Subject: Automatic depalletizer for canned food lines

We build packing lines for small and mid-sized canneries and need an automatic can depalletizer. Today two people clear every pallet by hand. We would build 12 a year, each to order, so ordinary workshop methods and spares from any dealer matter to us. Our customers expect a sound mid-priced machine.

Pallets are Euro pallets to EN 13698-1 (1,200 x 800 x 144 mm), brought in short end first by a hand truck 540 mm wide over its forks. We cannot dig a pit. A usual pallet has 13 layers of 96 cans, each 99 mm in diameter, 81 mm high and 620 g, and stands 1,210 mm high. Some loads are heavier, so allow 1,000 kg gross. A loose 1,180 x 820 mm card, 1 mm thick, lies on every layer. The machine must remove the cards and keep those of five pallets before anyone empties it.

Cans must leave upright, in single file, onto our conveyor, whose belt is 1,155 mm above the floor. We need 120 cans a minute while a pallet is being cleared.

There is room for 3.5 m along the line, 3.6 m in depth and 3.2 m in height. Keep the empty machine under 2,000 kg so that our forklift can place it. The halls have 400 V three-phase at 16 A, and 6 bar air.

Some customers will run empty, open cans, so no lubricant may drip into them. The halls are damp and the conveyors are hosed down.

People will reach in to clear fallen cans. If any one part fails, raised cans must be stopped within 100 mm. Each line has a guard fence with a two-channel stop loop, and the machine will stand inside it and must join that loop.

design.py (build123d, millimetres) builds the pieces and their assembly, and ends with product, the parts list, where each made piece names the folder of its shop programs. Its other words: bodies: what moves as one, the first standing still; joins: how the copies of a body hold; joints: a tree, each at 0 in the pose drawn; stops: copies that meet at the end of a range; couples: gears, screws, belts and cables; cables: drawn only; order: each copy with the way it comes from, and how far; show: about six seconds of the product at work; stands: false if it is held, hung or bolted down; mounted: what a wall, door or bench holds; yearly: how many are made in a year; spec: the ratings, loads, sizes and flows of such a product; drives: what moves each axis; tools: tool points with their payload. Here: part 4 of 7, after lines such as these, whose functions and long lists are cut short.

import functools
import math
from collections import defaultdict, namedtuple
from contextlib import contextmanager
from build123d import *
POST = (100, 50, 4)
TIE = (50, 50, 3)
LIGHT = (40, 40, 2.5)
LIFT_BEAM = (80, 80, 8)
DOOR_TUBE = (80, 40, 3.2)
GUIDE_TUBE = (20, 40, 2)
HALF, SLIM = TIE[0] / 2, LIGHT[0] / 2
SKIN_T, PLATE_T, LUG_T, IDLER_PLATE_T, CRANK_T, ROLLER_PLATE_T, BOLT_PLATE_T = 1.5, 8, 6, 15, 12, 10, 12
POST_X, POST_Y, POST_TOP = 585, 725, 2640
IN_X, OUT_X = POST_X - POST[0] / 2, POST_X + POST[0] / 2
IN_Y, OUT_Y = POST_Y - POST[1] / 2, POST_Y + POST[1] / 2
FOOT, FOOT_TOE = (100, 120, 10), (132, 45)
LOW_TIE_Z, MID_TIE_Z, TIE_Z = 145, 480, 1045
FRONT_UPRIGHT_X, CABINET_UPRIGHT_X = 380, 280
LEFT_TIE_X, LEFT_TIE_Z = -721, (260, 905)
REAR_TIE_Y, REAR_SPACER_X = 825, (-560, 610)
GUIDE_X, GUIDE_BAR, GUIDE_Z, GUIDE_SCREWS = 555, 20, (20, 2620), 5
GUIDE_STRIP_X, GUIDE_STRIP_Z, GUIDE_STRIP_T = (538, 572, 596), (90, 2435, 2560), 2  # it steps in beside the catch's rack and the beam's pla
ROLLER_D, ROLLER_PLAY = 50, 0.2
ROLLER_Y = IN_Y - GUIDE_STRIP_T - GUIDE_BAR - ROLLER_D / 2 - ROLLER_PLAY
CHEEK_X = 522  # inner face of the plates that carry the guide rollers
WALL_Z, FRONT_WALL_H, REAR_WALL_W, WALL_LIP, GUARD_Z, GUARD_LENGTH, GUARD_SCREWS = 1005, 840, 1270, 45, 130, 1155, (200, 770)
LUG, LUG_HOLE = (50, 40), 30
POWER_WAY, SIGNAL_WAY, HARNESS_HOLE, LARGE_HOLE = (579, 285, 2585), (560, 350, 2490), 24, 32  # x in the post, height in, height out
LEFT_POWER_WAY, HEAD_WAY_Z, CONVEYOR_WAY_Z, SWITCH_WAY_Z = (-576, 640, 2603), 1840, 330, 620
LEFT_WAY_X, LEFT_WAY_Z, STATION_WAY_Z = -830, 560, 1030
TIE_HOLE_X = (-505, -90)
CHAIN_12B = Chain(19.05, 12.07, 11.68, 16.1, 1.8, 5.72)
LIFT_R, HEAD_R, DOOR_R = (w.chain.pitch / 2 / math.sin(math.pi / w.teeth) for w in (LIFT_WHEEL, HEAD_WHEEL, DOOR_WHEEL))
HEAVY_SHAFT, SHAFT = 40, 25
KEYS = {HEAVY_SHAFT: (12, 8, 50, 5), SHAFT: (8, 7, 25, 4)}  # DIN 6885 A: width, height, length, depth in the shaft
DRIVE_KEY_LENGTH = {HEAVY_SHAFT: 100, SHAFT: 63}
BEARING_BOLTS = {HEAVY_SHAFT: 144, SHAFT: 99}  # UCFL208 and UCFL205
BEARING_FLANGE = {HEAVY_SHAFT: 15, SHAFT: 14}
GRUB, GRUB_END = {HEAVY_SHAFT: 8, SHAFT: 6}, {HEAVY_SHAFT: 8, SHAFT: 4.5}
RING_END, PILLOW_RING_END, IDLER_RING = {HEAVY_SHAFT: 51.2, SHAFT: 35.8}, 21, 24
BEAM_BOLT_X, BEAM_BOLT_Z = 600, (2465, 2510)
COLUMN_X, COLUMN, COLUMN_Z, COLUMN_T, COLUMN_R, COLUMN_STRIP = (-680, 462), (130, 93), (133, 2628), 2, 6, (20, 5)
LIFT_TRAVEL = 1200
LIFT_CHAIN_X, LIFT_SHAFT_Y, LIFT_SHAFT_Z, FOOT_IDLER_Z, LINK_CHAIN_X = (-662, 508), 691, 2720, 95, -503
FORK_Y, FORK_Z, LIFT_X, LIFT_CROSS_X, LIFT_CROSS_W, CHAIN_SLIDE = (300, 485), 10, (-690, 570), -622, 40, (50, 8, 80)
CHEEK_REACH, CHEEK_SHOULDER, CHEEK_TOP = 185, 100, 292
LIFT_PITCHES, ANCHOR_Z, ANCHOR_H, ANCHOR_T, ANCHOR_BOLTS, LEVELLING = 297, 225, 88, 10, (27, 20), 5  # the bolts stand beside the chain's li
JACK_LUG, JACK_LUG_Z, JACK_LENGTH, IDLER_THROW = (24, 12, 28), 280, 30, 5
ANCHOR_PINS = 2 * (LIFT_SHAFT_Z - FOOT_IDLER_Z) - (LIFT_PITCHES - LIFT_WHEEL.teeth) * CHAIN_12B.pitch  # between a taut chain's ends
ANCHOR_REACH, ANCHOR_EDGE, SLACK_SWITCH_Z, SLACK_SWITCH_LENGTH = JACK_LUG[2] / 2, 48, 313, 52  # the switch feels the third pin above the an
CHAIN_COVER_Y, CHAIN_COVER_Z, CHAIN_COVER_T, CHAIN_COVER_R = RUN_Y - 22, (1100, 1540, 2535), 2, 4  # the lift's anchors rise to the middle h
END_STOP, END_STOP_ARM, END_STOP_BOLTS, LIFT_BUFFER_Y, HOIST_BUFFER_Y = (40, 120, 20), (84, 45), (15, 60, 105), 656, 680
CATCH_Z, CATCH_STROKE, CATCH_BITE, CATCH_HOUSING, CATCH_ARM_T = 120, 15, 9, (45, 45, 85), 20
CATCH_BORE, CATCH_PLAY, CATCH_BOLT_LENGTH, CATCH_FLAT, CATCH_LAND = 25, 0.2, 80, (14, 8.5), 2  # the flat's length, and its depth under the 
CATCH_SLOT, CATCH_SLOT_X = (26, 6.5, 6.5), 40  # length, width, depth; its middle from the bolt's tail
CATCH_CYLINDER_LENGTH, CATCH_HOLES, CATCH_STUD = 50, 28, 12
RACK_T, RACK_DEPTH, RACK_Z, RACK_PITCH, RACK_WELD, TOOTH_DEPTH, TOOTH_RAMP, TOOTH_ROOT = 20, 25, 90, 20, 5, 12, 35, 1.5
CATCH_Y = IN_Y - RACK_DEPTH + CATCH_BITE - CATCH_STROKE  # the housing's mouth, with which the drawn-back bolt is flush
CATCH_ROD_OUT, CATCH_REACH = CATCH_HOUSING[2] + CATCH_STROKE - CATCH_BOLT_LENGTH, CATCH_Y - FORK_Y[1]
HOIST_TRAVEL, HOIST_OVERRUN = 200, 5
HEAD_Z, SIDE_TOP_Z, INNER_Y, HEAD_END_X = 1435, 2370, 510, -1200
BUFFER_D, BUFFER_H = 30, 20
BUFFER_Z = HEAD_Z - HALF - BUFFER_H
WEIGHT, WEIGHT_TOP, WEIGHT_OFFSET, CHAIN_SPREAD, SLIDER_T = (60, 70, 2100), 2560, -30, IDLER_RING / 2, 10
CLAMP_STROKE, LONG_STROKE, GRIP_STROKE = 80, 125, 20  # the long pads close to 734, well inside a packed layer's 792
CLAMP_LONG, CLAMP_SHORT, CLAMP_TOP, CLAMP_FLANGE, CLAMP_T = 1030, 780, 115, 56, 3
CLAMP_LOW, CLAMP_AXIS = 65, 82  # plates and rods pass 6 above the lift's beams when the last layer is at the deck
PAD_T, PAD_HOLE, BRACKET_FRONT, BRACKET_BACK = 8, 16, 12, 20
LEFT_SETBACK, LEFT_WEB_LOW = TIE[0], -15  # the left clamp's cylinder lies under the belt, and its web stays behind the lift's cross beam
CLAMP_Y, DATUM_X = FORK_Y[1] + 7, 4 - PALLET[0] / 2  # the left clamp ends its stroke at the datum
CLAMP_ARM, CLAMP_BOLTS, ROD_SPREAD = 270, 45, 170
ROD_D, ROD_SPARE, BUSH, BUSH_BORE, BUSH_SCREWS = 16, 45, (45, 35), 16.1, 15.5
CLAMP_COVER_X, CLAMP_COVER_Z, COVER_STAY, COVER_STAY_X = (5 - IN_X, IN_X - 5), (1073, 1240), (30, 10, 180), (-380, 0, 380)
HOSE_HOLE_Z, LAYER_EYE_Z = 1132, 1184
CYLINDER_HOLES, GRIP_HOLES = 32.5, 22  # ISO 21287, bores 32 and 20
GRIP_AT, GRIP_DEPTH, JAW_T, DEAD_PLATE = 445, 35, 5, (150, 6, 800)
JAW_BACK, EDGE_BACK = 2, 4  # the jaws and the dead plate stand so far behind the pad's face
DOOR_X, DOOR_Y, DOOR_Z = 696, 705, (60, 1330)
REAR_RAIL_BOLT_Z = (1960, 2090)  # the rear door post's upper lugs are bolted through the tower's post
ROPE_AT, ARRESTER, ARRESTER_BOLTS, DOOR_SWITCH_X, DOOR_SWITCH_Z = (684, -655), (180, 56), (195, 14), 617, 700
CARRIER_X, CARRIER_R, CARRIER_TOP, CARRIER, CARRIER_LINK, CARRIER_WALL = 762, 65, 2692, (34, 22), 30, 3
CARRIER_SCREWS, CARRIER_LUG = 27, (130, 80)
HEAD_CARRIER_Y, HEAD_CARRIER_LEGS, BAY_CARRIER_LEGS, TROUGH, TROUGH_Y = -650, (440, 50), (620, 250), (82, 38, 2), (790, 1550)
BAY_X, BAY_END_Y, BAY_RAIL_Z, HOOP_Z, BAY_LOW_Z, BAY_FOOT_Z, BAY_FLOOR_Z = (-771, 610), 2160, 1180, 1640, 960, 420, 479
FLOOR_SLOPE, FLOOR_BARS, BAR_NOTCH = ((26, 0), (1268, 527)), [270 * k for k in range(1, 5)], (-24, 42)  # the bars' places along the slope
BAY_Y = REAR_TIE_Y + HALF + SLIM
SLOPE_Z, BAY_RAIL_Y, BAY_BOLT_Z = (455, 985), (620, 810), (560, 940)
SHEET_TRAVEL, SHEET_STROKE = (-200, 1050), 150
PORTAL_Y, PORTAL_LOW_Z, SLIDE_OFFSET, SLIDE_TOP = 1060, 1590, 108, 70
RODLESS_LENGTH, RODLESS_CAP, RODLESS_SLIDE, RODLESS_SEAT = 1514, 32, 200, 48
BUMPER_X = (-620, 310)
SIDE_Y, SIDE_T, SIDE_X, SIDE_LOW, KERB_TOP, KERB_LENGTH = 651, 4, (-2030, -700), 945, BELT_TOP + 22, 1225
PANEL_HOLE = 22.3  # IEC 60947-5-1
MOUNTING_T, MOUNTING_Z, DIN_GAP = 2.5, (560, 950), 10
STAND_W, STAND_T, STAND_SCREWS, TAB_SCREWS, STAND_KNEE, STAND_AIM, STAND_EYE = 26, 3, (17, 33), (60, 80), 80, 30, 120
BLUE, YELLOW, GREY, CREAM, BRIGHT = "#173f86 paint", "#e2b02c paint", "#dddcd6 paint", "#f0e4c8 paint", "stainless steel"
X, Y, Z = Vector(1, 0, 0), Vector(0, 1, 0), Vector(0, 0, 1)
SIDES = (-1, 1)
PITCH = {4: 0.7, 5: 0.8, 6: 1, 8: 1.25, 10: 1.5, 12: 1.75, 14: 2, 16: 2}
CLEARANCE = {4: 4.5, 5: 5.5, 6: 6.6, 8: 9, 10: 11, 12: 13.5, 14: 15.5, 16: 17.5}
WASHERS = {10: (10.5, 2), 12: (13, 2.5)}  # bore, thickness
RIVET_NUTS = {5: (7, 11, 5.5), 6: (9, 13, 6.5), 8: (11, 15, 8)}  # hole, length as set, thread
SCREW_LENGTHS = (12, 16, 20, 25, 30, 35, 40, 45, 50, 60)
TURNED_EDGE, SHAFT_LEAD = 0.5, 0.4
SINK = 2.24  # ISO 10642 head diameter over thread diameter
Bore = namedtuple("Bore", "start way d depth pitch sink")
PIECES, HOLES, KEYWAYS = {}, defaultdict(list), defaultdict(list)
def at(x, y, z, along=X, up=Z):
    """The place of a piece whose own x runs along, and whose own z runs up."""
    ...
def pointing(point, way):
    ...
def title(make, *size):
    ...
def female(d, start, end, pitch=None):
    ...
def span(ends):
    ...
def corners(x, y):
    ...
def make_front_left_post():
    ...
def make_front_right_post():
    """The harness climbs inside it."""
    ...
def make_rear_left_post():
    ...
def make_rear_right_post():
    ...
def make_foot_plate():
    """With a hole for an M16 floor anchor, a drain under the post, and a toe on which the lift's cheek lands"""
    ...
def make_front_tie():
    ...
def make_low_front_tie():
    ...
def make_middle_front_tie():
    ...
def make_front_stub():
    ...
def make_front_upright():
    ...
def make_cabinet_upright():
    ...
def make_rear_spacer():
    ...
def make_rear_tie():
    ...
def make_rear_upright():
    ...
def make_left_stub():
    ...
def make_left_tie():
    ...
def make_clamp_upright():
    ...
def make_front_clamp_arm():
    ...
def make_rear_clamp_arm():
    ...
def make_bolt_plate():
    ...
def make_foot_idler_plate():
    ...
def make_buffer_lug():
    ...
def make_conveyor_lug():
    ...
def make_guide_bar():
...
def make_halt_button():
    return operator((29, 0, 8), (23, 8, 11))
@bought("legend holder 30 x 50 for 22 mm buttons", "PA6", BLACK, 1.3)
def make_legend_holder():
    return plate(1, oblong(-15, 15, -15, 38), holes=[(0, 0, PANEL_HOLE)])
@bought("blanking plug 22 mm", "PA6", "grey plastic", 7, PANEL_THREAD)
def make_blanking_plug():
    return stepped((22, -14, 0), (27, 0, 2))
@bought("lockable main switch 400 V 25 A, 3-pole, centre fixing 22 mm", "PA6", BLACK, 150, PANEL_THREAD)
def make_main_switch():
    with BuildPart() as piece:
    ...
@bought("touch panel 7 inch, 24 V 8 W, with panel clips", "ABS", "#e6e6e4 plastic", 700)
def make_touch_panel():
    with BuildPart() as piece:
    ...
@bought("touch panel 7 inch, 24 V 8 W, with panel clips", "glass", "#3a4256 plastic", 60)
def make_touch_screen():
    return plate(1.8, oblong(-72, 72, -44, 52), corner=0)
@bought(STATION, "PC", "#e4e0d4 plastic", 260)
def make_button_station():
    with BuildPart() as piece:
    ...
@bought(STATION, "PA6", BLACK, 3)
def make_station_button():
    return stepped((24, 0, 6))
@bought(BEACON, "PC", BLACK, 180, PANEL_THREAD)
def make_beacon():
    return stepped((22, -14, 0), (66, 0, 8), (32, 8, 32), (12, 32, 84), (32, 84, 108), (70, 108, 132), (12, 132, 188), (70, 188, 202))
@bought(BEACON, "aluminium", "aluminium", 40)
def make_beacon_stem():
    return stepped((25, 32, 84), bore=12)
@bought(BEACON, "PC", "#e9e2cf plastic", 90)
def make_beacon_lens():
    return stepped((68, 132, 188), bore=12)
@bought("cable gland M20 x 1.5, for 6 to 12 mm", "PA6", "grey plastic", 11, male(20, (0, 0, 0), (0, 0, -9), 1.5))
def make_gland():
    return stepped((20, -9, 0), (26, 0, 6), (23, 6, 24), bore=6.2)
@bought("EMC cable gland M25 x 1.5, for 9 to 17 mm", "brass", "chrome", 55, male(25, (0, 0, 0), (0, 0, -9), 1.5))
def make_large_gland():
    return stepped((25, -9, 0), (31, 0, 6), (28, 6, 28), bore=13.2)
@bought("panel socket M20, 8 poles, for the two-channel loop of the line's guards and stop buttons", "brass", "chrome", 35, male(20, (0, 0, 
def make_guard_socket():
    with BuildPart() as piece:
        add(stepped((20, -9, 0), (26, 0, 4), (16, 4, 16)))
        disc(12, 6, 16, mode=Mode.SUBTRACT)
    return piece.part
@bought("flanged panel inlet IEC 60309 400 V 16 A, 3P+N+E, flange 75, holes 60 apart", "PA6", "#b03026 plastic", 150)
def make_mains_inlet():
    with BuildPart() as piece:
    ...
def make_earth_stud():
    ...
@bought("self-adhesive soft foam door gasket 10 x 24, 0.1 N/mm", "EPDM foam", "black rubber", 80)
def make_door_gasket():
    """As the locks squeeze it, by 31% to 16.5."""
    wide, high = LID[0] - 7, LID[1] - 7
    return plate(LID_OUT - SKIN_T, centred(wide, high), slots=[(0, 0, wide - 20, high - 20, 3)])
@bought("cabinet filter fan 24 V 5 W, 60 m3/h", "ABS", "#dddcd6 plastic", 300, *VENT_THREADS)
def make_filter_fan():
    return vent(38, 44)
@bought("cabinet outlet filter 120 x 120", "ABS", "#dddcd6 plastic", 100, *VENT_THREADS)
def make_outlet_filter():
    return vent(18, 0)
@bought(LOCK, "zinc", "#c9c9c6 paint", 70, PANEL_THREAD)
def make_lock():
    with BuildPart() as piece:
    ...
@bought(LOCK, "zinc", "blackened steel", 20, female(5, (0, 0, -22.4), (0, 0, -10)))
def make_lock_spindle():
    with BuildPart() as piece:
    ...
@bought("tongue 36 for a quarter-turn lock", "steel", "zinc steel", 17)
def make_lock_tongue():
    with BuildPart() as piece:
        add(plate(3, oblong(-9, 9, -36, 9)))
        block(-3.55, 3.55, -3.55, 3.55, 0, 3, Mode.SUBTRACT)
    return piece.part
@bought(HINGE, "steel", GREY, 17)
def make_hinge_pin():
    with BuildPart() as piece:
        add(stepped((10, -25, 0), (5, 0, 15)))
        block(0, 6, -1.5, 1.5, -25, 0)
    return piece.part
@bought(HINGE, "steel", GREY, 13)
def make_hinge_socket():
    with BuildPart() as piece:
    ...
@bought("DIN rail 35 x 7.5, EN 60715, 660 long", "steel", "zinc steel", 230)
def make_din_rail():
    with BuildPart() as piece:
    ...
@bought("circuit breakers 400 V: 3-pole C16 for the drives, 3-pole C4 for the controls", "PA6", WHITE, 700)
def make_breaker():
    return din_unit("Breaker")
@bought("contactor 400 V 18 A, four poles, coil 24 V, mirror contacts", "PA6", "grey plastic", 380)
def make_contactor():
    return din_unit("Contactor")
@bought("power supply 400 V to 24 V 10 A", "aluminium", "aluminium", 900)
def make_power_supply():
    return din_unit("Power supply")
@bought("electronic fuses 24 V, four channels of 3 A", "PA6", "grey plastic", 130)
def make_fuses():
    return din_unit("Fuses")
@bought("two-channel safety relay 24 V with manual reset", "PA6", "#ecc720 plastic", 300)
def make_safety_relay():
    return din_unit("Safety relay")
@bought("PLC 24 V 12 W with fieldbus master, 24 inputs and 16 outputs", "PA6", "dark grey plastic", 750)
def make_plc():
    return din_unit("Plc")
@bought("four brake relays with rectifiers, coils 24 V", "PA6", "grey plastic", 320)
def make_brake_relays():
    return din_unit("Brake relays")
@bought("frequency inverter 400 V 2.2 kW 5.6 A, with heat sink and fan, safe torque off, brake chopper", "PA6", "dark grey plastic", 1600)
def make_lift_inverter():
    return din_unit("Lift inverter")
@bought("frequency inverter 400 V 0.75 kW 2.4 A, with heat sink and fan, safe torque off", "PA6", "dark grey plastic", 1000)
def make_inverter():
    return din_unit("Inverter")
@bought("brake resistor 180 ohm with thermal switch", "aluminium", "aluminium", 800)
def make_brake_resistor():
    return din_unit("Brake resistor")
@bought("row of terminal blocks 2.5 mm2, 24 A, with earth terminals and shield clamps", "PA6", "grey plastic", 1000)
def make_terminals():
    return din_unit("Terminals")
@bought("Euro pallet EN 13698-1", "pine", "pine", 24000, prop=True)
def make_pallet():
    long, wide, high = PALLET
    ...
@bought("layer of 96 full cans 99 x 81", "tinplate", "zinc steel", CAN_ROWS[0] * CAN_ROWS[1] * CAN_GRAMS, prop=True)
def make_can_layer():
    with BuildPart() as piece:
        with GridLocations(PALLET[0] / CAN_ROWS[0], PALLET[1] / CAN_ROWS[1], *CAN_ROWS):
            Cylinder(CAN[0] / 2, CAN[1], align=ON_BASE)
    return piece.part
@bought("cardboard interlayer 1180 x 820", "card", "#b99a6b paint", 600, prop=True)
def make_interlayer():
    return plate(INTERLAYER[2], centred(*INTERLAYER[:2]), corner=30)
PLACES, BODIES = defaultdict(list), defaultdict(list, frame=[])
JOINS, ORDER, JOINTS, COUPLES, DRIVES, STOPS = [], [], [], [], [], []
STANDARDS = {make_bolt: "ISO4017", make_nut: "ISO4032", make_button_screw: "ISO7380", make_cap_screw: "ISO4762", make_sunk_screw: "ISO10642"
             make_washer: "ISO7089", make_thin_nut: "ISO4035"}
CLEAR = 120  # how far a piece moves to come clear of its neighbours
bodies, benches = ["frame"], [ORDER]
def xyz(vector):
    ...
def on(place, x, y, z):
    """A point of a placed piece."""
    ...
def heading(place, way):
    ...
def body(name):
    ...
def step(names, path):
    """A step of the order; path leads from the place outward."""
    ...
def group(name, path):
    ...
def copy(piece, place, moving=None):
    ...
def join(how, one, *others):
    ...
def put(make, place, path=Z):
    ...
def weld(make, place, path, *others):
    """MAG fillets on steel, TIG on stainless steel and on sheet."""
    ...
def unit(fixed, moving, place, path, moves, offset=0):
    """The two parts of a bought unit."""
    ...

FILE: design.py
def drill(part, point, way, d, depth, pitch=0, sink=0):
    if "folder" in PIECES[part.piece]:
        back = part.place.inverse()
        hole = Bore(tuple(xyz(on(back, *point))), tuple(xyz(heading(back, way))), d, depth, pitch, sink)
        if hole not in HOLES[part.piece]:
            HOLES[part.piece].append(hole)


def list_thread(part, d, start, end, pitch=None):
    thread = female(d, *[xyz(on(part.place.inverse(), *point)) for point in (start, end)], pitch)
    if thread not in PIECES[part.piece].setdefault("threads", []):
        PIECES[part.piece]["threads"].append(thread)


def fastener(make, *size):
    if make not in STANDARDS:  # it comes in one size, and is listed already
        return title(make)
    name = title(make, *size)
    PIECES[name] = {"bought": f"{STANDARDS[make]} {name.split()[-1]}"}
    return name


def screw(make, d, length, points, way, through, into=None, grip=0, then=(), nuts_then=()):
    """Screws with their heads at points; they pass through some copies, and go into another or, after a grip, into nuts."""
    points = [Vector(point) for point in points]
    for point in points:
        for part in through:
            drill(part, point, way, CLEARANCE[d], length + 1, sink=SINK * d if make is make_sunk_screw else 0)
        if into:
            drill(into, point, way, d, length + 2 * PITCH[d], PITCH[d])
    step([copy(fastener(make, d, length), pointing(point, -way)).name for point in points], [-way * (length + 3), *then])
    if grip:
        step([copy(fastener(make_nut, d), pointing(point + way * grip, way)).name for point in points], [way * (length - grip + 3), *nuts_then])


def brings(entry, part):
    return part.name in entry.get("put", ()) or any(brings(inner, part) for inner in entry.get("steps", ()))


def rivet_nuts(wall, d, points, way, then=()):
    hole, length, thread = RIVET_NUTS[d]
    name = title(make_rivet_nut, d)
    PIECES[name] = {"bought": f"countersunk blind rivet nut M{d}, sheet 1.5 to 4.5", "material": "stainless steel", "finish": BRIGHT, "grams": round(0.0025 * hole ** 2 * length, 1),
                    "threads": [female(d, (0, 0, length - thread), (0, 0, length))]}
    for point in points:
        drill(wall, point, way, hole, d, sink=hole + 2)
    step([join("crimp", copy(name, pointing(point, way)), wall).name for point in points], [-way * (length + 3), *then])


def wall_screw(make, d, grip, points, way, through, wall, then=()):
    """Screws that clamp grip mm to a tube. Its wall is too thin to tap, and gets rivet nuts before it is covered"""
    rivet_nuts(wall, d, [Vector(point) + way * grip for point in points], way, then)
    bench = benches[-1]
    bench.insert(next(k for k, entry in enumerate(bench) if brings(entry, through[-1])), bench.pop())
    screw(make, d, next(length for length in SCREW_LENGTHS if length + 0.5 >= grip + RIVET_NUTS[d][1]), points, way, through, then=then)


def loose_sleeves(d, length, points, way):
    name = f"Sleeve M{d}x{length}"
    grams = round(7.85e-3 * math.pi * (SLEEVE_D[d] ** 2 - d ** 2) / 4 * length)
    PIECES[name] = {"bought": f"spacer sleeve for M{d}, {SLEEVE_D[d]} x {length}", "material": "steel", "finish": "zinc steel", "grams": grams}
    step([copy(name, pointing(point, way)).name for point in points], -way * (length + 1))


def sleeves(part, size, d, points, way):
    """They pass a tube's near wall and stand on its far one, so that the bolts don't crush it; returns their outer ends"""
    deep = size[1] - size[2]
    length = next(length for length in SLEEVE_LENGTHS[d] if length >= deep)
    ends = [Vector(point) - way * (length - deep) for point in points]
    for point in points:
        drill(part, point, way, SLEEVE_D[d] + 0.2, 2 * size[2])
    loose_sleeves(d, length, ends, way)
    return ends


def cable_hole(part, point, out, d=HARNESS_HOLE):
    drill(part, point, -out, d, 10)
    join("press", put(make_grommet if d == HARNESS_HOLE else make_large_grommet, pointing(point, out), out * 20), part)


def strut(foot, top, rise=Z):
    along = (Vector(top) - Vector(foot)).normalized()
    return at(*foot, along, rise.cross(along).normalized())


def joint(name, kind, point, axis, travel=None, **more):
    JOINTS.append({"name": name, "type": kind, "on": bodies[-1], "moves": name, "at": xyz(point), "axis": xyz(axis), **more})
    if travel:
        JOINTS[-1]["range"] = list(travel)
    return name


def drive(name, pair, rated, peak, speed, brake=False):
    DRIVES.append({"joint": name, "by": [part.name for part in pair], "rated": rated, "peak": peak, "speed": speed, "brake": brake})


def stop(name, value, *pair):
    STOPS.append({"joint": name, "at": value, "between": [part.name for part in pair]})


def chained(follows, follower, leads, leader, chain, **more):
    COUPLES.append({"follows": follows, "drive": leads, "between": [follower.name, leader.name], "belt": chain.name, **more})


def lay_key(shaft, d, point, long=False):
    """A parallel key on top of a shaft, with its middle above point."""
    keyway = (round(on(shaft.place.inverse(), *point).X, 1), DRIVE_KEY_LENGTH[d] if long else KEYS[d][2])
    KEYWAYS[shaft.piece].append(keyway)
    make = {SHAFT: (make_key, make_drive_key), HEAVY_SHAFT: (make_heavy_key, make_heavy_drive_key)}[d][long]
    put(make, shaft.place * Pos(keyway[0], 0, d / 2 - KEYS[d][3]), Z * 12)


def hub_key(wheel, shaft, d, place):
    lay_key(shaft, d, on(place, 0, 0, round((wheel.length - wheel.width) / 2)))


def hub_screw(wheel, d, place):
    screw(make_set_screw, 6, 12, [on(place, d / 2 + KEYS[d][1] - KEYS[d][3] + 12, 0, wheel.length / 2)], -Z, [])


def keyed(make, wheel, shaft, d, point, hub, path):
    """A sprocket on its key, with a set screw on the key."""
    place = at(*point, Z, hub)
    hub_key(wheel, shaft, d, place)
    new = put(make, place, path)
    hub_screw(wheel, d, place)
    return new


def gearmotor(case, output, shaft, d, place, wide, moves):
    """It slides over the shaft's key, and a bolt draws the shaft against its washer."""
    out = heading(place, Z)
    with body(moves):
        lay_key(shaft, d, on(place, 0, 0, wide / 2), long=True)
    pair = copy(case, place), copy(output, at(*place.position, Z, out), moves)
    step([part.name for part in pair], out * wide)
    with body(moves):
        drill(shaft, on(place, 0, 0, wide - 4), -out, 10, 28, PITCH[10])
        put(make_locking_bolt, pointing(on(place, 0, 0, wide - 4), out), out * 28)
    return pair


def bearing_unit(d, place, path, moves):
    """Returns the inner ring."""
    makes = {SHAFT: (make_bearing, make_bearing_ring), HEAVY_SHAFT: (make_heavy_bearing, make_heavy_bearing_ring)}[d]
    return unit(*makes, place, path, moves)[1]


def bearing_bolts(d, place, wall, wall_t):
    """The bolts go in from behind the wall where a sprocket stands before the flange, or a gearbox close behind a thin wall."""
    grip, out = BEARING_FLANGE[d] + wall_t, heading(place, Z)
    for side in SIDES:
        ear = on(place, side * BEARING_BOLTS[d] / 2, 0, BEARING_FLANGE[d])
        if d == HEAVY_SHAFT or wall_t == SIDE_T:
            screw(make_bolt, 14, 40, [ear - out * grip], out, [wall], grip=grip, nuts_then=[Y * math.copysign(CLEAR, ear.Y - place.position.Y)])
        else:
            screw(make_bolt, 14, 40, [ear], -out, [wall], grip=grip)


def flange_bearing(place, wall, wall_t, moves):
    """A light bearing, bolted over a hole that clears its shaft."""
    out = heading(place, Z)
    ring = bearing_unit(SHAFT, place, out * 160, moves)
    drill(wall, place.position, -out, SHAFT + 15, wall_t)
    bearing_bolts(SHAFT, place, wall, wall_t)
    return ring


def grub(ring, d, end, moves):
    """One of the two screws that lock a bearing's inner ring on its shaft"""
    with body(moves):
        screw(make_set_screw, GRUB[d], GRUB[d], [on(ring.place, 0, d / 2 + GRUB[d], end - GRUB_END[d])], -heading(ring.place, Y), [])


def idle(name, ring, wheel, point, out, axis, path=None):
    """An idler sprocket on a hinge of its own; returns the sprocket."""
    return unit(ring, wheel, at(*point, Z, out), path or out * 30, joint(name, "hinge", point, axis))[1]


def stud(make, part, point, out, d, depth, *then):
    """A bought piece whose stud is screwed into part."""
    drill(part, point, -out, d, depth + 1, PITCH[d])
    return put(make, pointing(point, out), [out * depth, *then])


def chain_eye(make, part, below, point, seat):
    """A chain's tension bolt, locked by a nut that stands at the height seat."""
    x, y, z = point
    drill(part, (x, y, seat), -Z, 12, 34, PITCH[12])
    list_thread(part, 12, (x, y, seat - SLIDER_T), (x, y, seat - 30))
    drill(below, (x, y, seat), -Z, CLEARANCE[12], SLIDER_T)
    with group(f"{title(make).lower()} {len(PLACES[title(make)]) + 1}", Z * 40):
        eye = put(make, at(x, y, z))
        put(fastener(make_nut, 12), at(x, y, seat, Y), -Z * 45)
    return eye


def panel_device(make, panel, place, thick, nut=make_panel_nut, hole=PANEL_HOLE, *parts):
    out = heading(place, Z)
    drill(panel, place.position, -out, hole, thick)
    step([copy(part, place).name for part in (make, *parts)], out * 60)
    put(nut, pointing(on(place, 0, 0, -thick), -out), -out * 55)


PLUGS = {}  # where each sensor's lead begins, and which way it leaves


def sensor(name, make, part, face, look, reach, thick=STAND_T):
    """It is screwed through part at face until it stands out by reach, and locked by a nut."""
    tip = Vector(face) + look * reach
    drill(part, face, -look, 12, thick + 2, 1)
    list_thread(part, 12, face, Vector(face) - look * thick, 1)
    put(make, pointing(tip, -look), -look * (reach + 8))
    put(fastener(make_thin_nut, 12, 1), pointing(Vector(face) - look * thick, -look), -look * (SENSOR_LENGTH - reach))
    PLUGS[name] = [tip - look * SENSOR_LENGTH, tip - look * (SENSOR_LENGTH + 13)]


def stand(make, foot, rise, look, *base):
    """It is screwed through the sheets of base to the last, a tube."""
    holder = put(make, at(*foot, -look, rise.cross(look)) * Pos(0, 0, -STAND_W / 2), rise * 30)
    if base:
        spots = [on(holder.place, x, STAND_T, STAND_W / 2) for x in STAND_SCREWS]
        wall_screw(make_button_screw, 5, STAND_T + SKIN_T * (len(base) - 1), spots, -rise, [holder, *base[:-1]], base[-1])
    return holder


def stand_sensor(name, make, holder, height, reach):
    sensor(name, make, holder, on(holder.place, 0, height, STAND_W / 2), heading(holder.place, -X), reach)


def aimed_sensor(name, holder):
    head = holder.place * Pos(0, STAND_KNEE, STAND_W / 2) * Rot(0, 0, STAND_AIM)
    sensor(name, make_photocell, holder, on(head, 0, 21, 0), heading(head, -X), 45)


def sensor_tab(name, base, place, look, reach, *cover):
    out = heading(place, Z)
    holder = put(make_sensor_tab, place, out * 10)
    wall_screw(make_button_screw, 5, STAND_T + CHAIN_COVER_T * len(cover), [on(place, x, 0, STAND_T) for x in TAB_SCREWS], -out, [holder, *cover], base)
    for part in cover:
        drill(part, place.position, -out, HARNESS_HOLE, CHAIN_COVER_T)
    sensor(name, make_proximity_sensor, holder, on(place, 0, 0, STAND_T if look.dot(out) > 0 else 0), look, reach)


def ears(place, long):
    return [on(place, side * (long / 2 + 9), 0, 3) for side in SIDES]


def box_on(make, long, base, place):
    out = heading(place, Z)
    wall_screw(make_button_screw, 5, 3, ears(place, long), -out, [put(make, place, out * 40)], base)
    return place


def carrier_screws(flange, lug):
    """They hold an end link, whose flange lies at the place flange."""
    screw(make_button_screw, 5, 12, [on(flange, CARRIER_WALL, CARRIER_LINK / 2, side * CARRIER_SCREWS) for side in SIDES], heading(flange, -X), [], lug)


def carrier_end(bow, legs, lug):
    """The bracket at a cable carrier's short leg."""
    place = bow * at(CARRIER_END_OUT, -legs[1], 0, -X, -Z)
    put(make_carrier_end, place, heading(place, -Y) * 40)
    carrier_screws(place, lug)


def earth(part, point, out):
    """A stud for earth leads alone, masked from the coat; returns where their lugs lie"""
    place = weld(make_earth_stud, pointing(point, out), out * 30, part).place
    put(make_earth_washer, place * Pos(0, 0, 3), out * 30)
    put(fastener(make_nut, 8), place * Pos(0, 0, 4), out * 30)
    return [on(place, 0, 0, z) for z in (15, 45)]


# ---------------------------------------------------------------- tower

FRONT, REAR = LEFT, RIGHT = SIDES
POSTS = {(LEFT, FRONT): make_front_left_post, (RIGHT, FRONT): make_front_right_post, (LEFT, REAR): make_rear_left_post, (RIGHT, REAR): make_rear_right_post}
post, foot_plate, foot_idler_plate, bolt_plate, rear_tie, left_tie, buffer_lug = ({} for _ in range(7))
for (sx, sy), make in POSTS.items():
    chain_x = LIFT_CHAIN_X[sx > 0]
    with group(title(make).lower(), Z):
        foot_plate[sx, sy] = put(make_foot_plate, at(sx * POST_X, sy * POST_Y, 0, sy * X))
        post[sx, sy] = weld(make, at(sx * POST_X, sy * POST_Y, FOOT[2], Z, Y), Z, foot_plate[sx, sy])
        foot_idler_plate[sx, sy] = weld(make_foot_idler_plate, at(chain_x + IDLER_RING / 2, sy * LIFT_SHAFT_Y, FOOT_IDLER_Z, sy * Y, X), -X, post[sx, sy])
        weld(make_catch_rack, at(sx * POST_X - sy * RACK_T / 2, sy * IN_Y, RACK_Z, Z, sy * X), -sy * Y, post[sx, sy])

front_tie = weld(make_front_tie, at(-IN_X, -POST_Y, TIE_Z), -Y, post[LEFT, FRONT], post[RIGHT, FRONT])
low_tie = weld(make_low_front_tie, at(-IN_X, -POST_Y, LOW_TIE_Z), -Y, post[LEFT, FRONT])
front_upright = weld(make_front_upright, at(FRONT_UPRIGHT_X, -POST_Y, LOW_TIE_Z + HALF, Z, Y), -Y, front_tie, low_tie)
middle_tie = weld(make_middle_front_tie, at(-IN_X, -POST_Y, MID_TIE_Z), -Y, post[LEFT, FRONT], front_upright)
weld(make_front_stub, at(FRONT_UPRIGHT_X + HALF, -POST_Y, MID_TIE_Z), -Y, front_upright, post[RIGHT, FRONT])
cabinet_upright = {sx: weld(make_cabinet_upright, at(sx * CABINET_UPRIGHT_X, -POST_Y, MID_TIE_Z + HALF, Z, Y), -Y, front_tie, middle_tie) for sx in SIDES}
for z in (LOW_TIE_Z, TIE_Z):
    spacers = [weld(make_rear_spacer, at(x, OUT_Y, z, Y), Y, post[sx, REAR]) for sx, x in zip(SIDES, REAR_SPACER_X)]
    rear_tie[z] = weld(make_rear_tie, at(BAY_X[0] - HALF, REAR_TIE_Y, z), Y, *spacers)
rear_upright = [weld(make_rear_upright, at(x, REAR_TIE_Y, LOW_TIE_Z + HALF, Z, Y), Y, *rear_tie.values()) for x in BAY_X]
for z in LEFT_TIE_Z:
    stub = weld(make_left_stub, at(-OUT_X, -POST_Y, z, -X), -X, post[LEFT, FRONT])
    left_tie[z] = weld(make_left_tie, at(LEFT_TIE_X, -OUT_Y, z, Y), Z * 60, stub, rear_upright[0])
high_left_tie = left_tie[LEFT_TIE_Z[1]]
for sy in SIDES:
    weld(make_clamp_upright, at(LEFT_TIE_X - LEFT_SETBACK, sy * CLAMP_ARM, LEFT_TIE_Z[1] - HALF, Z, Y), -X, high_left_tie)
conveyor_lug = {sy: weld(make_conveyor_lug, at(LEFT_TIE_X, sy * (SIDE_Y + SIDE_T), LEFT_TIE_Z[1] + HALF, -sy * X, sy * Y), Z, high_left_tie) for sy in SIDES}
CLAMP_X = (DATUM_X - CLAMP_STROKE, DOOR_X - DOOR_TUBE[0] / 2 - BRACKET_BACK)
for sx in SIDES:
    for sy, make, tie in ((FRONT, make_front_clamp_arm, front_tie), (REAR, make_rear_clamp_arm, rear_tie[TIE_Z])):
        arm = weld(make, at(sx * CLAMP_ARM, sy * (CLAMP_Y + BRACKET_BACK + BOLT_PLATE_T), TIE_Z, sy * Y), Z, tie)
        bolt_plate[sx, sy] = weld(make_bolt_plate, at(sx * CLAMP_ARM, sy * (CLAMP_Y + BRACKET_BACK), TIE_Z, X, sy * Y), Z, arm)
    buffer_lug[sx] = weld(make_buffer_lug, at(sx * IN_X, -POST_Y, BUFFER_Z - PLATE_T, -sx * X), Z, post[sx, FRONT])
    weld(make_column_cap, at(COLUMN_X[sx > 0], -OUT_Y, COLUMN_Z[1] + 2), -Y, post[sx, FRONT])
FRAME_EARTH = earth(low_tie, (0, -POST_Y, LOW_TIE_Z + HALF), Z)
for (x, low, high), d in ((POWER_WAY, LARGE_HOLE), (SIGNAL_WAY, HARNESS_HOLE)):
    for side in SIDES:
        cable_hole(front_upright, (FRONT_UPRIGHT_X + side * HALF, -POST_Y, low), side * X, LARGE_HOLE)
    cable_hole(post[RIGHT, FRONT], (IN_X, -POST_Y, low), -X, LARGE_HOLE)
    cable_hole(post[RIGHT, FRONT], (x, -OUT_Y, high), -Y, d)
cable_hole(post[RIGHT, FRONT], (SIGNAL_WAY[0] + 5, -OUT_Y, STATION_WAY_Z), -Y)
cable_hole(post[RIGHT, FRONT], (IN_X, -POST_Y, HEAD_WAY_Z), -X, LARGE_HOLE)
cable_hole(post[RIGHT, FRONT], (DOOR_SWITCH_X - 5, -IN_Y, SWITCH_WAY_Z), Y)
for side, z in zip((RIGHT, LEFT), LEFT_POWER_WAY[1:]):
    for height in (CONVEYOR_WAY_Z, LEFT_WAY_Z, z):
        cable_hole(post[LEFT, FRONT], (side * POST[0] / 2 - POST_X, -POST_Y, height), side * X, LARGE_HOLE)
for x in TIE_HOLE_X:
    cable_hole(front_tie, (x, -OUT_Y, TIE_Z), -Y)
for (sx, sy), part in post.items():
    sleeves(part, POST, 12, [(sx * BEAM_BOLT_X, sy * OUT_Y, z) for z in BEAM_BOLT_Z], -sy * Y)
RAIL_BOLTS = sleeves(post[RIGHT, REAR], POST, 8, [Vector(OUT_X - LUG_HOLE, IN_Y, z) for z in REAR_RAIL_BOLT_Z], Y)
screw(make_bolt, 8, 70, RAIL_BOLTS, Y, [post[RIGHT, REAR]])
cabinet_seats = {}
for sx, x, part in zip(SIDES, BAY_X, rear_upright):
    sleeves(part, TIE, 8, [(x, REAR_TIE_Y - HALF, z) for z in BAY_BOLT_Z], Y)
    cabinet_seats[sx] = sleeves(cabinet_upright[sx], TIE, 8, [(sx * CABINET_UPRIGHT_X, -IN_Y, z) for z in MOUNTING_Z], -Y)

for sx, sy in POSTS:
    seats = [Vector(sx * GUIDE_X, sy * IN_Y, GUIDE_Z[0] + 100 + k * (span(GUIDE_Z) - 200) / (GUIDE_SCREWS - 1)) for k in range(GUIDE_SCREWS)]
    rivet_nuts(post[sx, sy], 6, seats, sy * Y)
    strip = put(make_guide_strip, at(sx * GUIDE_X, sy * (IN_Y - GUIDE_STRIP_T / 2) - sx * GUIDE_STRIP_T / 2, GUIDE_STRIP_Z[0], Z, sx * Y), -sy * Y)
    for seat in seats:
        drill(strip, seat, -sy * Y, CLEARANCE[8], GUIDE_STRIP_T)
    guide = put(make_guide_bar, at(sx * GUIDE_X, sy * (IN_Y - GUIDE_STRIP_T - GUIDE_BAR / 2), GUIDE_Z[0], Z, -sy * Y), -sy * Y)
    screw(make_sunk_screw, 6, 35, [seat - sy * Y * (GUIDE_STRIP_T + GUIDE_BAR) for seat in seats], sy * Y, [guide])
head_buffer = [stud(make_buffer, buffer_lug[sx], (sx * (CHEEK_X - 15), -POST_Y, BUFFER_Z), Z, 8, 10) for sx in SIDES]
wall = put(make_left_wall, at(LEFT_TIE_X + HALF, 0, LEFT_TIE_Z[0], Y, X), X)
for z, tie in left_tie.items():
    wall_screw(make_button_screw, 5, SKIN_T, [(LEFT_TIE_X + HALF + SKIN_T, sy * 380, z) for sy in SIDES], -X, [wall], tie)
sensor_tab("lift down", left_tie[LEFT_TIE_Z[0]], at(LEFT_TIE_X + HALF, -575, LEFT_TIE_Z[0] - 70, Z, X), X, 3)
# It looks over the cross beam at the pallet's end, and lets the cycle start only with the pallet within 15 of that stop
stand_sensor("pallet home", make_photocell, stand(make_tall_stand, (LEFT_TIE_X + SLIM, 0, LEFT_TIE_Z[0] - HALF), -Z, X, left_tie[LEFT_TIE_Z[0]]), STAND_EYE, 10)
VALVES_AT = box_on(make_valve_terminal, VALVES[0], cabinet_upright[RIGHT], at(CABINET_UPRIGHT_X, -IN_Y, sum(MOUNTING_Z) / 2, Z, Y))
TOWER_BOX = box_on(make_sensor_box, SENSOR_BOX[0], cabinet_upright[LEFT], at(-CABINET_UPRIGHT_X, -IN_Y, sum(MOUNTING_Z) / 2, Z, Y))

# ---------------------------------------------------------------- pallet lift

PARKED = {"sheet travel": SHEET_TRAVEL[1]}  # the sheet arm leaves the tower before lift, hoist and sweep move
CATCHES = dict(zip(POSTS, ("front left catch", "front right catch", "rear left catch", "rear right catch")))
RELEASED = dict.fromkeys(CATCHES.values(), CATCH_STROKE)  # the lift can go down only with its bolts drawn back
foot_idler = {}
for k, (sx, sy) in enumerate(POSTS, 1):
    centre = Vector(LIFT_CHAIN_X[sx > 0], sy * LIFT_SHAFT_Y, FOOT_IDLER_Z)
    foot_idler[sx, sy] = f"foot idler {k}", idle(f"foot idler {k}", make_foot_idler_ring, make_foot_idler, centre, -sy * X, X, -X * 30)
    screw(make_bolt, 12, 40, [centre + Vector(-IDLER_RING / 2, sy * IDLER_THROW)], X, [], foot_idler_plate[sx, sy])
joint("lift", "slide", (0, 0, FORK_Z), Z, (0, LIFT_TRAVEL), after={**PARKED, **RELEASED, "hoist": HOIST_TRAVEL})
lift_anchor, fork, lift_cheek, lift_beam, catch_housing, catch_cylinder, slack_switch = ({} for _ in range(7))
with body("lift"), group("lift frame", Z * POST_TOP):
    beam_z = FORK_Z + LIFT_BEAM[1] / 2
    cross = put(make_lift_cross_beam, at(LIFT_CROSS_X, LIFT_BEAM[0] - FORK_Y[1], beam_z, Y))
    for sy in SIDES:
        beam = lift_beam[sy] = weld(make_lift_beam, at(LIFT_X[0], sy * (FORK_Y[1] - LIFT_BEAM[0] / 2), beam_z, X, sy * Z), sy * Y, cross)
        fork[sy] = weld(make_fork, at(0, sy * sum(FORK_Y) / 2, FORK_Z - PLATE_T), sy * Y, beam)
        tall = make_rear_lift_cheek if sy == REAR else make_front_lift_cheek
        for use, x, make in (("both", CHEEK_X, tall), ("roller", -CHEEK_X - ROLLER_PLATE_T, make_roller_cheek), ("chain", LIFT_CHAIN_X[0] - ANCHOR_REACH - ROLLER_PLATE_T, tall)):
            lift_cheek[use, sy] = weld(make, at(x + ROLLER_PLATE_T * (sy == FRONT), sy * FORK_Y[1], FORK_Z, sy * Y, sy * X), sy * Y, beam)
        for sx in SIDES:
            x = sx * (POST_X - (CATCH_HOUSING[0] + CATCH_ARM_T) / 2) - sy * CATCH_ARM_T / 2
            arm = weld(make_catch_arm, at(x, sy * FORK_Y[1], FORK_Z, sy * Y, sy * X), sy * Y, beam)
            catch_housing[sx, sy] = weld(make_catch_housing, at(sx * POST_X, sy * (CATCH_Y - CATCH_HOUSING[2]), CATCH_Z, sy * Y), Z, arm)
    for sx, sy in POSTS:
        stud(make_guide_roller, lift_cheek["both" if sx == RIGHT else "roller", sy], (sx * (CHEEK_X + ROLLER_PLATE_T), sy * ROLLER_Y, FORK_Z + ROLLER_D), sx * X, 10, ROLLER_PLATE_T)
        holder, out = lift_cheek["both" if sx == RIGHT else "chain", sy], sx * X
        middle = Vector(LIFT_CHAIN_X[sx > 0], sy * LIFT_SHAFT_Y + LIFT_R, ANCHOR_Z)
        x, y, _ = middle - sy * Y * ANCHOR_BOLTS[0]
        lug = weld(make_jack_lug, at(x + sx * ANCHOR_REACH, y, JACK_LUG_Z, -out), -out, holder)
        seats = [Vector(x, y, ANCHOR_Z + side * ANCHOR_BOLTS[1]) - out * ANCHOR_T / 2 for side in SIDES]
        loose_sleeves(10, round(ANCHOR_REACH - ANCHOR_T / 2), [seat + out * ANCHOR_T for seat in seats], out)
        lift_anchor[sx, sy] = put(make_lift_anchor, at(*(middle + sy * X * ANCHOR_T / 2), -sy * Y, -sy * X), -out * 30)
        for side in SIDES:
            drill(lift_anchor[sx, sy], middle + Vector(-ANCHOR_T / 2, 0, side * ANCHOR_PINS / 2), X, 5.8, ANCHOR_T)
        washers = [put(fastener(make_washer, 10), pointing(seat, -out), -out * 10) for seat in seats]
        screw(make_bolt, 10, 30, [on(washer.place, 0, 0, WASHERS[10][1]) for washer in washers], out, [], holder if sx == RIGHT else None)
        top = JACK_LUG_Z + JACK_LUG[1] / 2
        drill(lug, (x, y, top), -Z, 10, JACK_LUG[1] + 2, PITCH[10])
        with group(f"jack screw {len(lift_anchor)}", Z * 40):
            put(fastener(make_bolt, 10, JACK_LENGTH), at(x, y, ANCHOR_Z + ANCHOR_H / 2 + JACK_LENGTH))
            put(fastener(make_nut, 10), at(x, y, top), -Z * 45)
        # The taut chain holds the plunger in; a slack or broken one is pushed aside, and the safety loop opens.
        feels, back = Vector(middle.X, middle.Y, SLACK_SWITCH_Z), -sy * Y
        with group(f"slack chain switch {len(lift_anchor)}", Z):
            slack_switch[sx, sy] = put(make_slack_chain_switch, pointing(feels + back * CHAIN_12B.plate / 2, back))
            put(fastener(make_thin_nut, 12, 1), pointing(feels + back * ANCHOR_EDGE, -back), back * 30)
            tab = put(make_sensor_tab, at(*(feels + back * ANCHOR_EDGE), -Z, back), back * 30)
        screw(make_button_screw, 5, 12, [on(tab.place, along, 0, STAND_T) for along in TAB_SCREWS], -back, [], lift_anchor[sx, sy])  # with thread lock
    for sx, sy in POSTS:
        cable_hole(lift_beam[sy], (sx * POST_X, sy * FORK_Y[1], beam_z), sy * Y)
stop("lift", 0, lift_cheek["roller", FRONT], foot_plate[LEFT, FRONT])

# Each cylinder's spring holds its bolt in the rack, where it ratchets as the lift rises. Air draws the bolts back only to lower the lift, with the door shut.
for corner, name in CATCHES.items():
    housing, back = catch_housing[corner], -corner[1] * Y
    place = pointing(housing.place.position, back)
    with body("lift"):
        joint(name, "slide", place.position, back, (0, CATCH_STROKE))
        with group(name + " unit", back):
            pair = unit(make_catch_cylinder, make_catch_cylinder_rod, place, back, name, -CATCH_ROD_OUT)
            with body(name):
                bolt = put(make_catch_bolt, housing.place * Pos(CATCH_ROD_OUT, 0, 0), -back * 20)  # screwed on with thread lock
        drill(bolt, bolt.place.position, -back, 8, CATCH_STUD + 2 * PITCH[8], PITCH[8])
        drill(housing, place.position, -back, CATCH_BORE, CATCH_HOUSING[2], sink=CATCH_BORE + 2 * TURNED_EDGE)
        screw(make_cap_screw, 5, 60, [on(place, u, v, CATCH_CYLINDER_LENGTH) for u, v in corners(CATCH_HOLES / 2, CATCH_HOLES / 2)], -back, [], housing)
        screw(make_button_screw, 6, 16, [on(bolt.place, CATCH_SLOT_X - CATCH_STROKE / 2, 0, CATCH_HOUSING[1] / 2)], -Z, [], housing)
    catch_cylinder[corner] = pair[0]
    drive(name, pair, 215, 215, 150)
    for end in (0, CATCH_STROKE):
        stop(name, end, *pair)


def end_stops(sides, y, z, leg):
    """One on a front post and one on a rear post, with their buffers' faces at z; returns the rear buffer"""
    for sx, sy in zip(sides, SIDES):
        up = (-sy * Y).cross(leg)
        place = at(sx * (IN_X - END_STOP[2] / 2), sy * POST_Y, z + BUFFER_H + END_STOP_ARM[1] * (leg.Z < 0), -sy * Y, up) * Pos(0, 0, -END_STOP[2] / 2)
        with group(f"end stop {len(PLACES['End stop']) + 1}", -sx * X * 40):
            holder = put(make_end_stop, place)
            buffer = stud(make_buffer, holder, (sx * (IN_X - END_STOP[2] / 2), sy * y, z + BUFFER_H), -Z, 8, 10)
        bolts = [on(place, 0, along, END_STOP[2] / 2) - sx * X * END_STOP[2] / 2 for along in END_STOP_BOLTS]
        wall_screw(make_bolt, 8, END_STOP[2], bolts, sx * X, [holder], post[sx, sy], then=[-sx * X * 100, sy * Y * 200])
    return buffer


stop("lift", LIFT_TRAVEL, lift_cheek["roller", REAR], end_stops((RIGHT, LEFT), LIFT_BUFFER_Y, FORK_Z + CHEEK_SHOULDER + LIFT_TRAVEL, -Z))


# ---------------------------------------------------------------- clamps and sheet grippers

def gripper(name, frame, clamp_plate, u):
    top = frame * at(u, CLAMP_TOP, GRIP_DEPTH, Z, Y)
    opening = JAW_T + GRIP_STROKE  # the jaws meet, so a sheet between them gets the full force
    drill(clamp_plate, top.position, -Z, 12, CLAMP_T)
    joint(name, "slide", top.position, -Z, (0, GRIP_STROKE))
    pair = unit(make_grip_cylinder, make_grip_cylinder_rod, top * at(0, 0, -CLAMP_T, X, -Z), -Z * 40, name, -CLAMP_T - opening)
    jaw = put(make_fixed_jaw, top)
    screw(make_sunk_screw, 5, 20, [on(top, side * GRIP_HOLES / 2, side * GRIP_HOLES / 2, JAW_T) for side in SIDES], -Z, [jaw, clamp_plate])
    with body(name):
        screw(make_sunk_screw, 6, 16, [on(top, 0, 0, opening + JAW_T)], -Z, [put(make_moving_jaw, top * Pos(0, 0, opening))])
    drive(name, pair, 140, 140, 70)
    for end in (0, GRIP_STROKE):
        stop(name, end, *pair)


def guide_bush(place, carrier, thick):
    out = heading(place, Z)
    bush = put(make_guide_bush, place, out * 40)
    screw(make_sunk_screw, 5, 20, [on(place, 0, side * BUSH_SCREWS, -thick) for side in SIDES], out, [carrier], bush)


Clamp = namedtuple("Clamp", "plate pad bracket cylinder piston rod length stroke axis setback")
SIDE_CLAMP = Clamp(make_long_clamp, make_long_pad, make_clamp_bracket, make_long_cylinder, make_long_cylinder_rod, make_long_guide_rod, CLAMP_LONG, LONG_STROKE, CLAMP_AXIS, 0)
DOOR_CLAMP = Clamp(make_short_clamp, make_short_pad, make_clamp_bracket, make_clamp_cylinder, make_clamp_cylinder_rod, make_guide_rod, CLAMP_SHORT, CLAMP_STROKE, CLAMP_AXIS, 0)
LEFT_CLAMP = DOOR_CLAMP._replace(plate=make_left_clamp, bracket=make_left_clamp_bracket, axis=0, setback=LEFT_SETBACK)


def clamp(name, kind, face, out, plates, depth, force=300):
    """A padded plate on a cylinder and two rods. Its bracket is bolted to two plates whose backs lie at depth."""
    frame = at(*face, TIE_Z, Z.cross(out), out)
    base, axis = frame * Pos(0, 0, kind.setback), frame * Pos(0, kind.axis, kind.setback)
    joint(name, "slide", axis.position, -out, (0, kind.stroke))
    with group(name + " unit", -out * 200):
        bracket = put(kind.bracket, base * Pos(0, 0, BRACKET_FRONT))
        pair = unit(kind.cylinder, kind.piston, axis * Pos(0, 0, BRACKET_BACK), out, name, -ROD_OUT)
        screw(make_sunk_screw, 6, 16, [on(axis, u, v, BRACKET_FRONT) for u, v in corners(CYLINDER_HOLES / 2, CYLINDER_HOLES / 2)], out, [bracket])
        for side in SIDES:
            guide_bush(axis * Pos(side * ROD_SPREAD, 0, BRACKET_BACK), bracket, BRACKET_BACK - BRACKET_FRONT)
        with body(name):
            clamp_plate = put(kind.plate, frame * at(kind.length / 2, 0, 0, Z, -X), -out)
            screw(make_button_screw, 8, 16, [on(axis, 0, 0, PAD_T)], out, [clamp_plate])
            for side in SIDES:
                guide_rod = put(kind.rod, axis * Pos(side * ROD_SPREAD, 0, PAD_T + CLAMP_T), out)
                screw(make_button_screw, 8, 16, [on(axis, side * ROD_SPREAD, 0, PAD_T)], out, [clamp_plate], guide_rod)
            join("glue", put(kind.pad, frame, -out), clamp_plate)
            if kind is SIDE_CLAMP:
                gripper(name.replace("clamp", "gripper"), frame, clamp_plate, -GRIP_AT)
            elif kind is LEFT_CLAMP:
                dead = put(make_dead_plate, frame * at(DEAD_PLATE[2] / 2, CLAMP_TOP, EDGE_BACK, -X, Y))
                screw(make_sunk_screw, 5, 20, [on(frame, u, CLAMP_TOP + DEAD_PLATE[1], GRIP_DEPTH) for u in (-350, 0, 350)], -Z, [dead, clamp_plate], grip=DEAD_PLATE[1] + CLAMP_T)
    bolt_on(base, bracket, plates, depth)
    drive(name, pair, force, 483, 100)
    for end in (0, kind.stroke):
        stop(name, end, *pair)
    return bracket


def bolt_on(frame, bracket, plates, depth):
    """Four bolts through two plates into a bracket; loose plates clamp it to the tubes between."""
    out = heading(frame, Z)
    for side, holder in zip(SIDES, plates or [None, None]):
        holder = holder or put(make_bolt_plate, frame * Pos(side * CLAMP_ARM, 0, depth - BOLT_PLATE_T), out * 30)
        bolts = [on(frame, side * CLAMP_ARM + offset * CLAMP_BOLTS, 0, depth) for offset in SIDES]
        screw(make_bolt, 8, depth - BRACKET_FRONT, bolts, -out, [holder], bracket)


with group("clamp cover", [Y * 500, Z * 1700]):
    y = COVER_STAY[1] - IN_Y
    cover = put(make_clamp_cover, at(CLAMP_COVER_X[0], y + SKIN_T, CLAMP_COVER_Z[0], X, -Y))
    weld(make_cover_rim, at(CLAMP_COVER_X[0], y - GUIDE_TUBE[0] / 2, CLAMP_COVER_Z[1] - GUIDE_TUBE[1] / 2), -Y, cover)
    stays = [weld(make_cover_stay, at(x, y - COVER_STAY[1] / 2, TIE_Z - HALF, Z, Y), -Y, cover) for x in COVER_STAY_X]
for stay in stays:
    wall_screw(make_bolt, 8, COVER_STAY[1], [on(stay.place, HALF, 0, COVER_STAY[1] / 2)], -Y, [stay], front_tie)
cable_hole(cover, (-GRIP_AT, y, HOSE_HOLE_Z), -Y)
drill(cover, (COVER_STAY_X[2], y, LAYER_EYE_Z), Y, CLEARANCE[14], SKIN_T)
sensor("layer up", make_photocell, stays[2], (COVER_STAY_X[2], y, LAYER_EYE_Z), Y, 30, COVER_STAY[1])
front_bracket = clamp("front clamp", SIDE_CLAMP, (0, -CLAMP_Y), -Y, [bolt_plate[sx, FRONT] for sx in SIDES], BRACKET_BACK + BOLT_PLATE_T)
clamp("rear clamp", SIDE_CLAMP, (0, CLAMP_Y), Y, [bolt_plate[-sx, REAR] for sx in SIDES], BRACKET_BACK + BOLT_PLATE_T)
# The left clamp has the full 6 bar and stays on its stop; the regulated door clamp packs the layer against it.
clamp("left clamp", LEFT_CLAMP, (CLAMP_X[0], 0), -X, None, BRACKET_BACK + TIE[0] + BOLT_PLATE_T, force=483)
WALL_X, WALL_Y = FRONT_UPRIGHT_X - HALF, -CLAMP_Y - BRACKET_BACK
wall = put(make_front_wall, at(WALL_X, WALL_Y, WALL_Z - FRONT_WALL_H, Y), [-Z * 25, Y * 300])
screw(make_button_screw, 5, 12, [(x, WALL_Y - SKIN_T, WALL_Z - 8) for x in (-220, 220)], Y, [wall], front_bracket)
wall_screw(make_button_screw, 5, SKIN_T, [(FRONT_UPRIGHT_X, SKIN_T - IN_Y, z) for z in (220, 800)], -Y, [wall], front_upright)

# ---------------------------------------------------------------- interlayer compartment

for sx in SIDES:
    for tier in range(2):
        guard = put(make_chain_guard, at(LIFT_CHAIN_X[sx > 0], OUT_Y, GUARD_Z + tier * GUARD_LENGTH), Z * POST_TOP)
        wall_screw(make_button_screw, 6, 2, [on(guard.place, 55, 2, z) for z in GUARD_SCREWS], -Y, [guard], post[sx, REAR])
wall = put(make_rear_wall, at((sum(BAY_X) - REAR_WALL_W) / 2, REAR_TIE_Y + HALF, LOW_TIE_Z - HALF, Y, X), Y)
for z, tie in rear_tie.items():
    wall_screw(make_button_screw, 5, SKIN_T, [(sum(BAY_X) / 2 + side * 550, REAR_TIE_Y + HALF + SKIN_T, z) for side in SIDES], -Y, [wall], tie)
BAY_TOP, bay_upright, bay_rail, slope, hoop = BAY_RAIL_Z + SLIM, [], [], [], []
with group("compartment", Y * 300):
    low_rail = put(make_bay_end_rail, at(BAY_X[0] + SLIM, BAY_Y + 3, BAY_FLOOR_Z - SLIM))
    for sx, x, y, make in zip(SIDES, BAY_X, BAY_RAIL_Y, (make_left_bay_rail, make_right_bay_rail)):
        bay_upright.append(weld(make_bay_upright, at(x, BAY_Y, BAY_FOOT_Z, Z, Y), sx * X, low_rail))
        bay_rail.append(weld(make, at(x, y, BAY_RAIL_Z, Y), Z, bay_upright[-1]))
        slope.append(weld(make_bay_slope, strut((x, BAY_Y + SLIM, SLOPE_Z[0]), (x, BAY_END_Y - SLIM, SLOPE_Z[1]), Y), sx * X, bay_upright[-1]))
        hoop.append(weld(make_hoop_upright, at(x, BAY_END_Y, BAY_LOW_Z, Z, sx * Y), Y, bay_rail[-1], slope[-1]))
    weld(make_portal_bar, at(BAY_X[1], BAY_END_Y, HOOP_Z, -X, Y), Z, *hoop)  # hoop and portal have the same bar
    end_rail = weld(make_bay_end_rail, at(BAY_X[0] + SLIM, BAY_END_Y, BAY_RAIL_Z), Y, *hoop)
    for along in FLOOR_BARS:
        y, z, _ = under_floor(along, SLIM)
        weld(make_portal_tie, at(BAY_X[0] + SLIM, BAY_Y + y, BAY_FLOOR_Z + z, X, Vector(0, -UP_SLOPE.Y, UP_SLOPE.X)), -Z, *slope)
    floor = put(make_bay_floor, at(BAY_X[0] + SLIM + 3, BAY_Y, BAY_FLOOR_Z, Y, X), [Z, -Y])
    wall_screw(make_button_screw, 5, SKIN_T, [(x + side * 18, low_rail.place.position.Y, BAY_FLOOR_Z + SKIN_T) for side, x in zip(SIDES, BUMPER_X)], -Z, [floor], low_rail)
    for sx, x, rail, low in zip(SIDES, BAY_X, bay_rail, slope):
        face = x - sx * (SLIM + SKIN_T)
        wall = put(make_bay_wall, at(min(face, x - sx * SLIM), BAY_Y, SLOPE_Z[0], Y, X), Z)
        wall_screw(make_button_screw, 5, SKIN_T, [(face, BAY_Y + y, BAY_RAIL_Z) for y in (100, 650, 1200)], sx * X, [wall], rail)
        wall_screw(make_button_screw, 5, SKIN_T, [(face, *tuple(on(low.place, along, 0, 0))[1:]) for along in (120, 680, 1240)], sx * X, [wall], low)
    for x in BUMPER_X:
        bumper = put(make_carrier_bumper, at(x, BAY_END_Y, BAY_TOP + SKIN_T, Z, Y))
        wall_screw(make_cap_screw, 5, 45 + SKIN_T, [on(bumper.place, 45, side * 18, 0) for side in SIDES], -Z, [bumper, floor], end_rail)
    aimed_sensor("compartment full", stand(make_aimed_stand, (400, BAY_END_Y - HALF, BAY_TOP + SKIN_T), Z, -Y, floor, end_rail))
    sensor_tab("portal parked", hoop[0], at(BAY_X[0] + sum(TAB_SCREWS) / 2, BAY_END_Y + SLIM, PORTAL_LOW_Z, -X, Y), -Y, 46)  # it reads the portal's tie
    SLIDE_AT = at(BAY_X[0], PORTAL_Y - SLIDE_OFFSET, BAY_TOP, Y)
    joint("sheet travel", "slide", SLIDE_AT.position, Y, SHEET_TRAVEL)
    pair = copy(make_rodless_cylinder, at(BAY_X[0], BAY_RAIL_Y[0], BAY_TOP, Y)), copy(make_rodless_slide, SLIDE_AT, "sheet travel")
    step([part.name for part in pair], -X)
    spots = [on(pair[0].place, RODLESS_LENGTH / 2 + x, y, RODLESS_SEAT) for x, y in corners((RODLESS_LENGTH - RODLESS_CAP) / 2, 8)]
    wall_screw(make_cap_screw, 5, RODLESS_SEAT, spots, -Z, [pair[0]], bay_rail[0])
    trough = put(make_carrier_trough, at(BAY_X[0] - SLIM, TROUGH_Y[1], BAY_RAIL_Z - SLIM, X, -Y), -X)
    wall_screw(make_button_screw, 5, TROUGH[2], [on(trough.place, -TROUGH[2], SLIM, along) for along in (80, 380, 680)], X, [trough], bay_rail[0])
    BAY_CARRIER = at(BAY_X[0] - SLIM - CARRIER_LUG[1] / 2, PORTAL_Y - SLIM + CARRIER_LUG[0] - BAY_CARRIER_LEGS[1], BAY_RAIL_Z - SLIM + TROUGH[2] + CARRIER_OUT, Z, X)
    put(make_bay_carrier, BAY_CARRIER)
    spots = [on(BAY_CARRIER, CARRIER_WALL - CARRIER_OUT, CARRIER_LINK / 2 - BAY_CARRIER_LEGS[0], side * CARRIER_SCREWS) for side in SIDES]
    screw(make_button_screw, 5, 12, spots, -Z, [trough], grip=CARRIER_WALL + TROUGH[2])
    drive("sheet travel", pair, 400, 483, 300)
    for end in SHEET_TRAVEL:
        stop("sheet travel", end, *pair)
for x, upright, holder in zip(BAY_X, bay_upright, rear_upright):
    screw(make_bolt, 8, 100, sleeves(upright, LIGHT, 8, [(x, BAY_Y + SLIM, z) for z in BAY_BOLT_Z], -Y), -Y, [upright, holder], grip=sum(SLEEVE_LENGTHS[8]) + LIGHT[2] + TIE[2])

# ---------------------------------------------------------------- head and sweep

joint("hoist", "slide", (0, 0, HEAD_Z), Z, (0, HOIST_TRAVEL + HOIST_OVERRUN), after=PARKED)
RUNNERS, HEAD_TOP = {FRONT: make_front_runner, REAR: make_rear_runner}, HEAD_Z + HALF
runner, low_bar, roller_plate, cantilever, track, idler_boss, pillow_pad, hoist_lug, head_eye = ({} for _ in range(9))
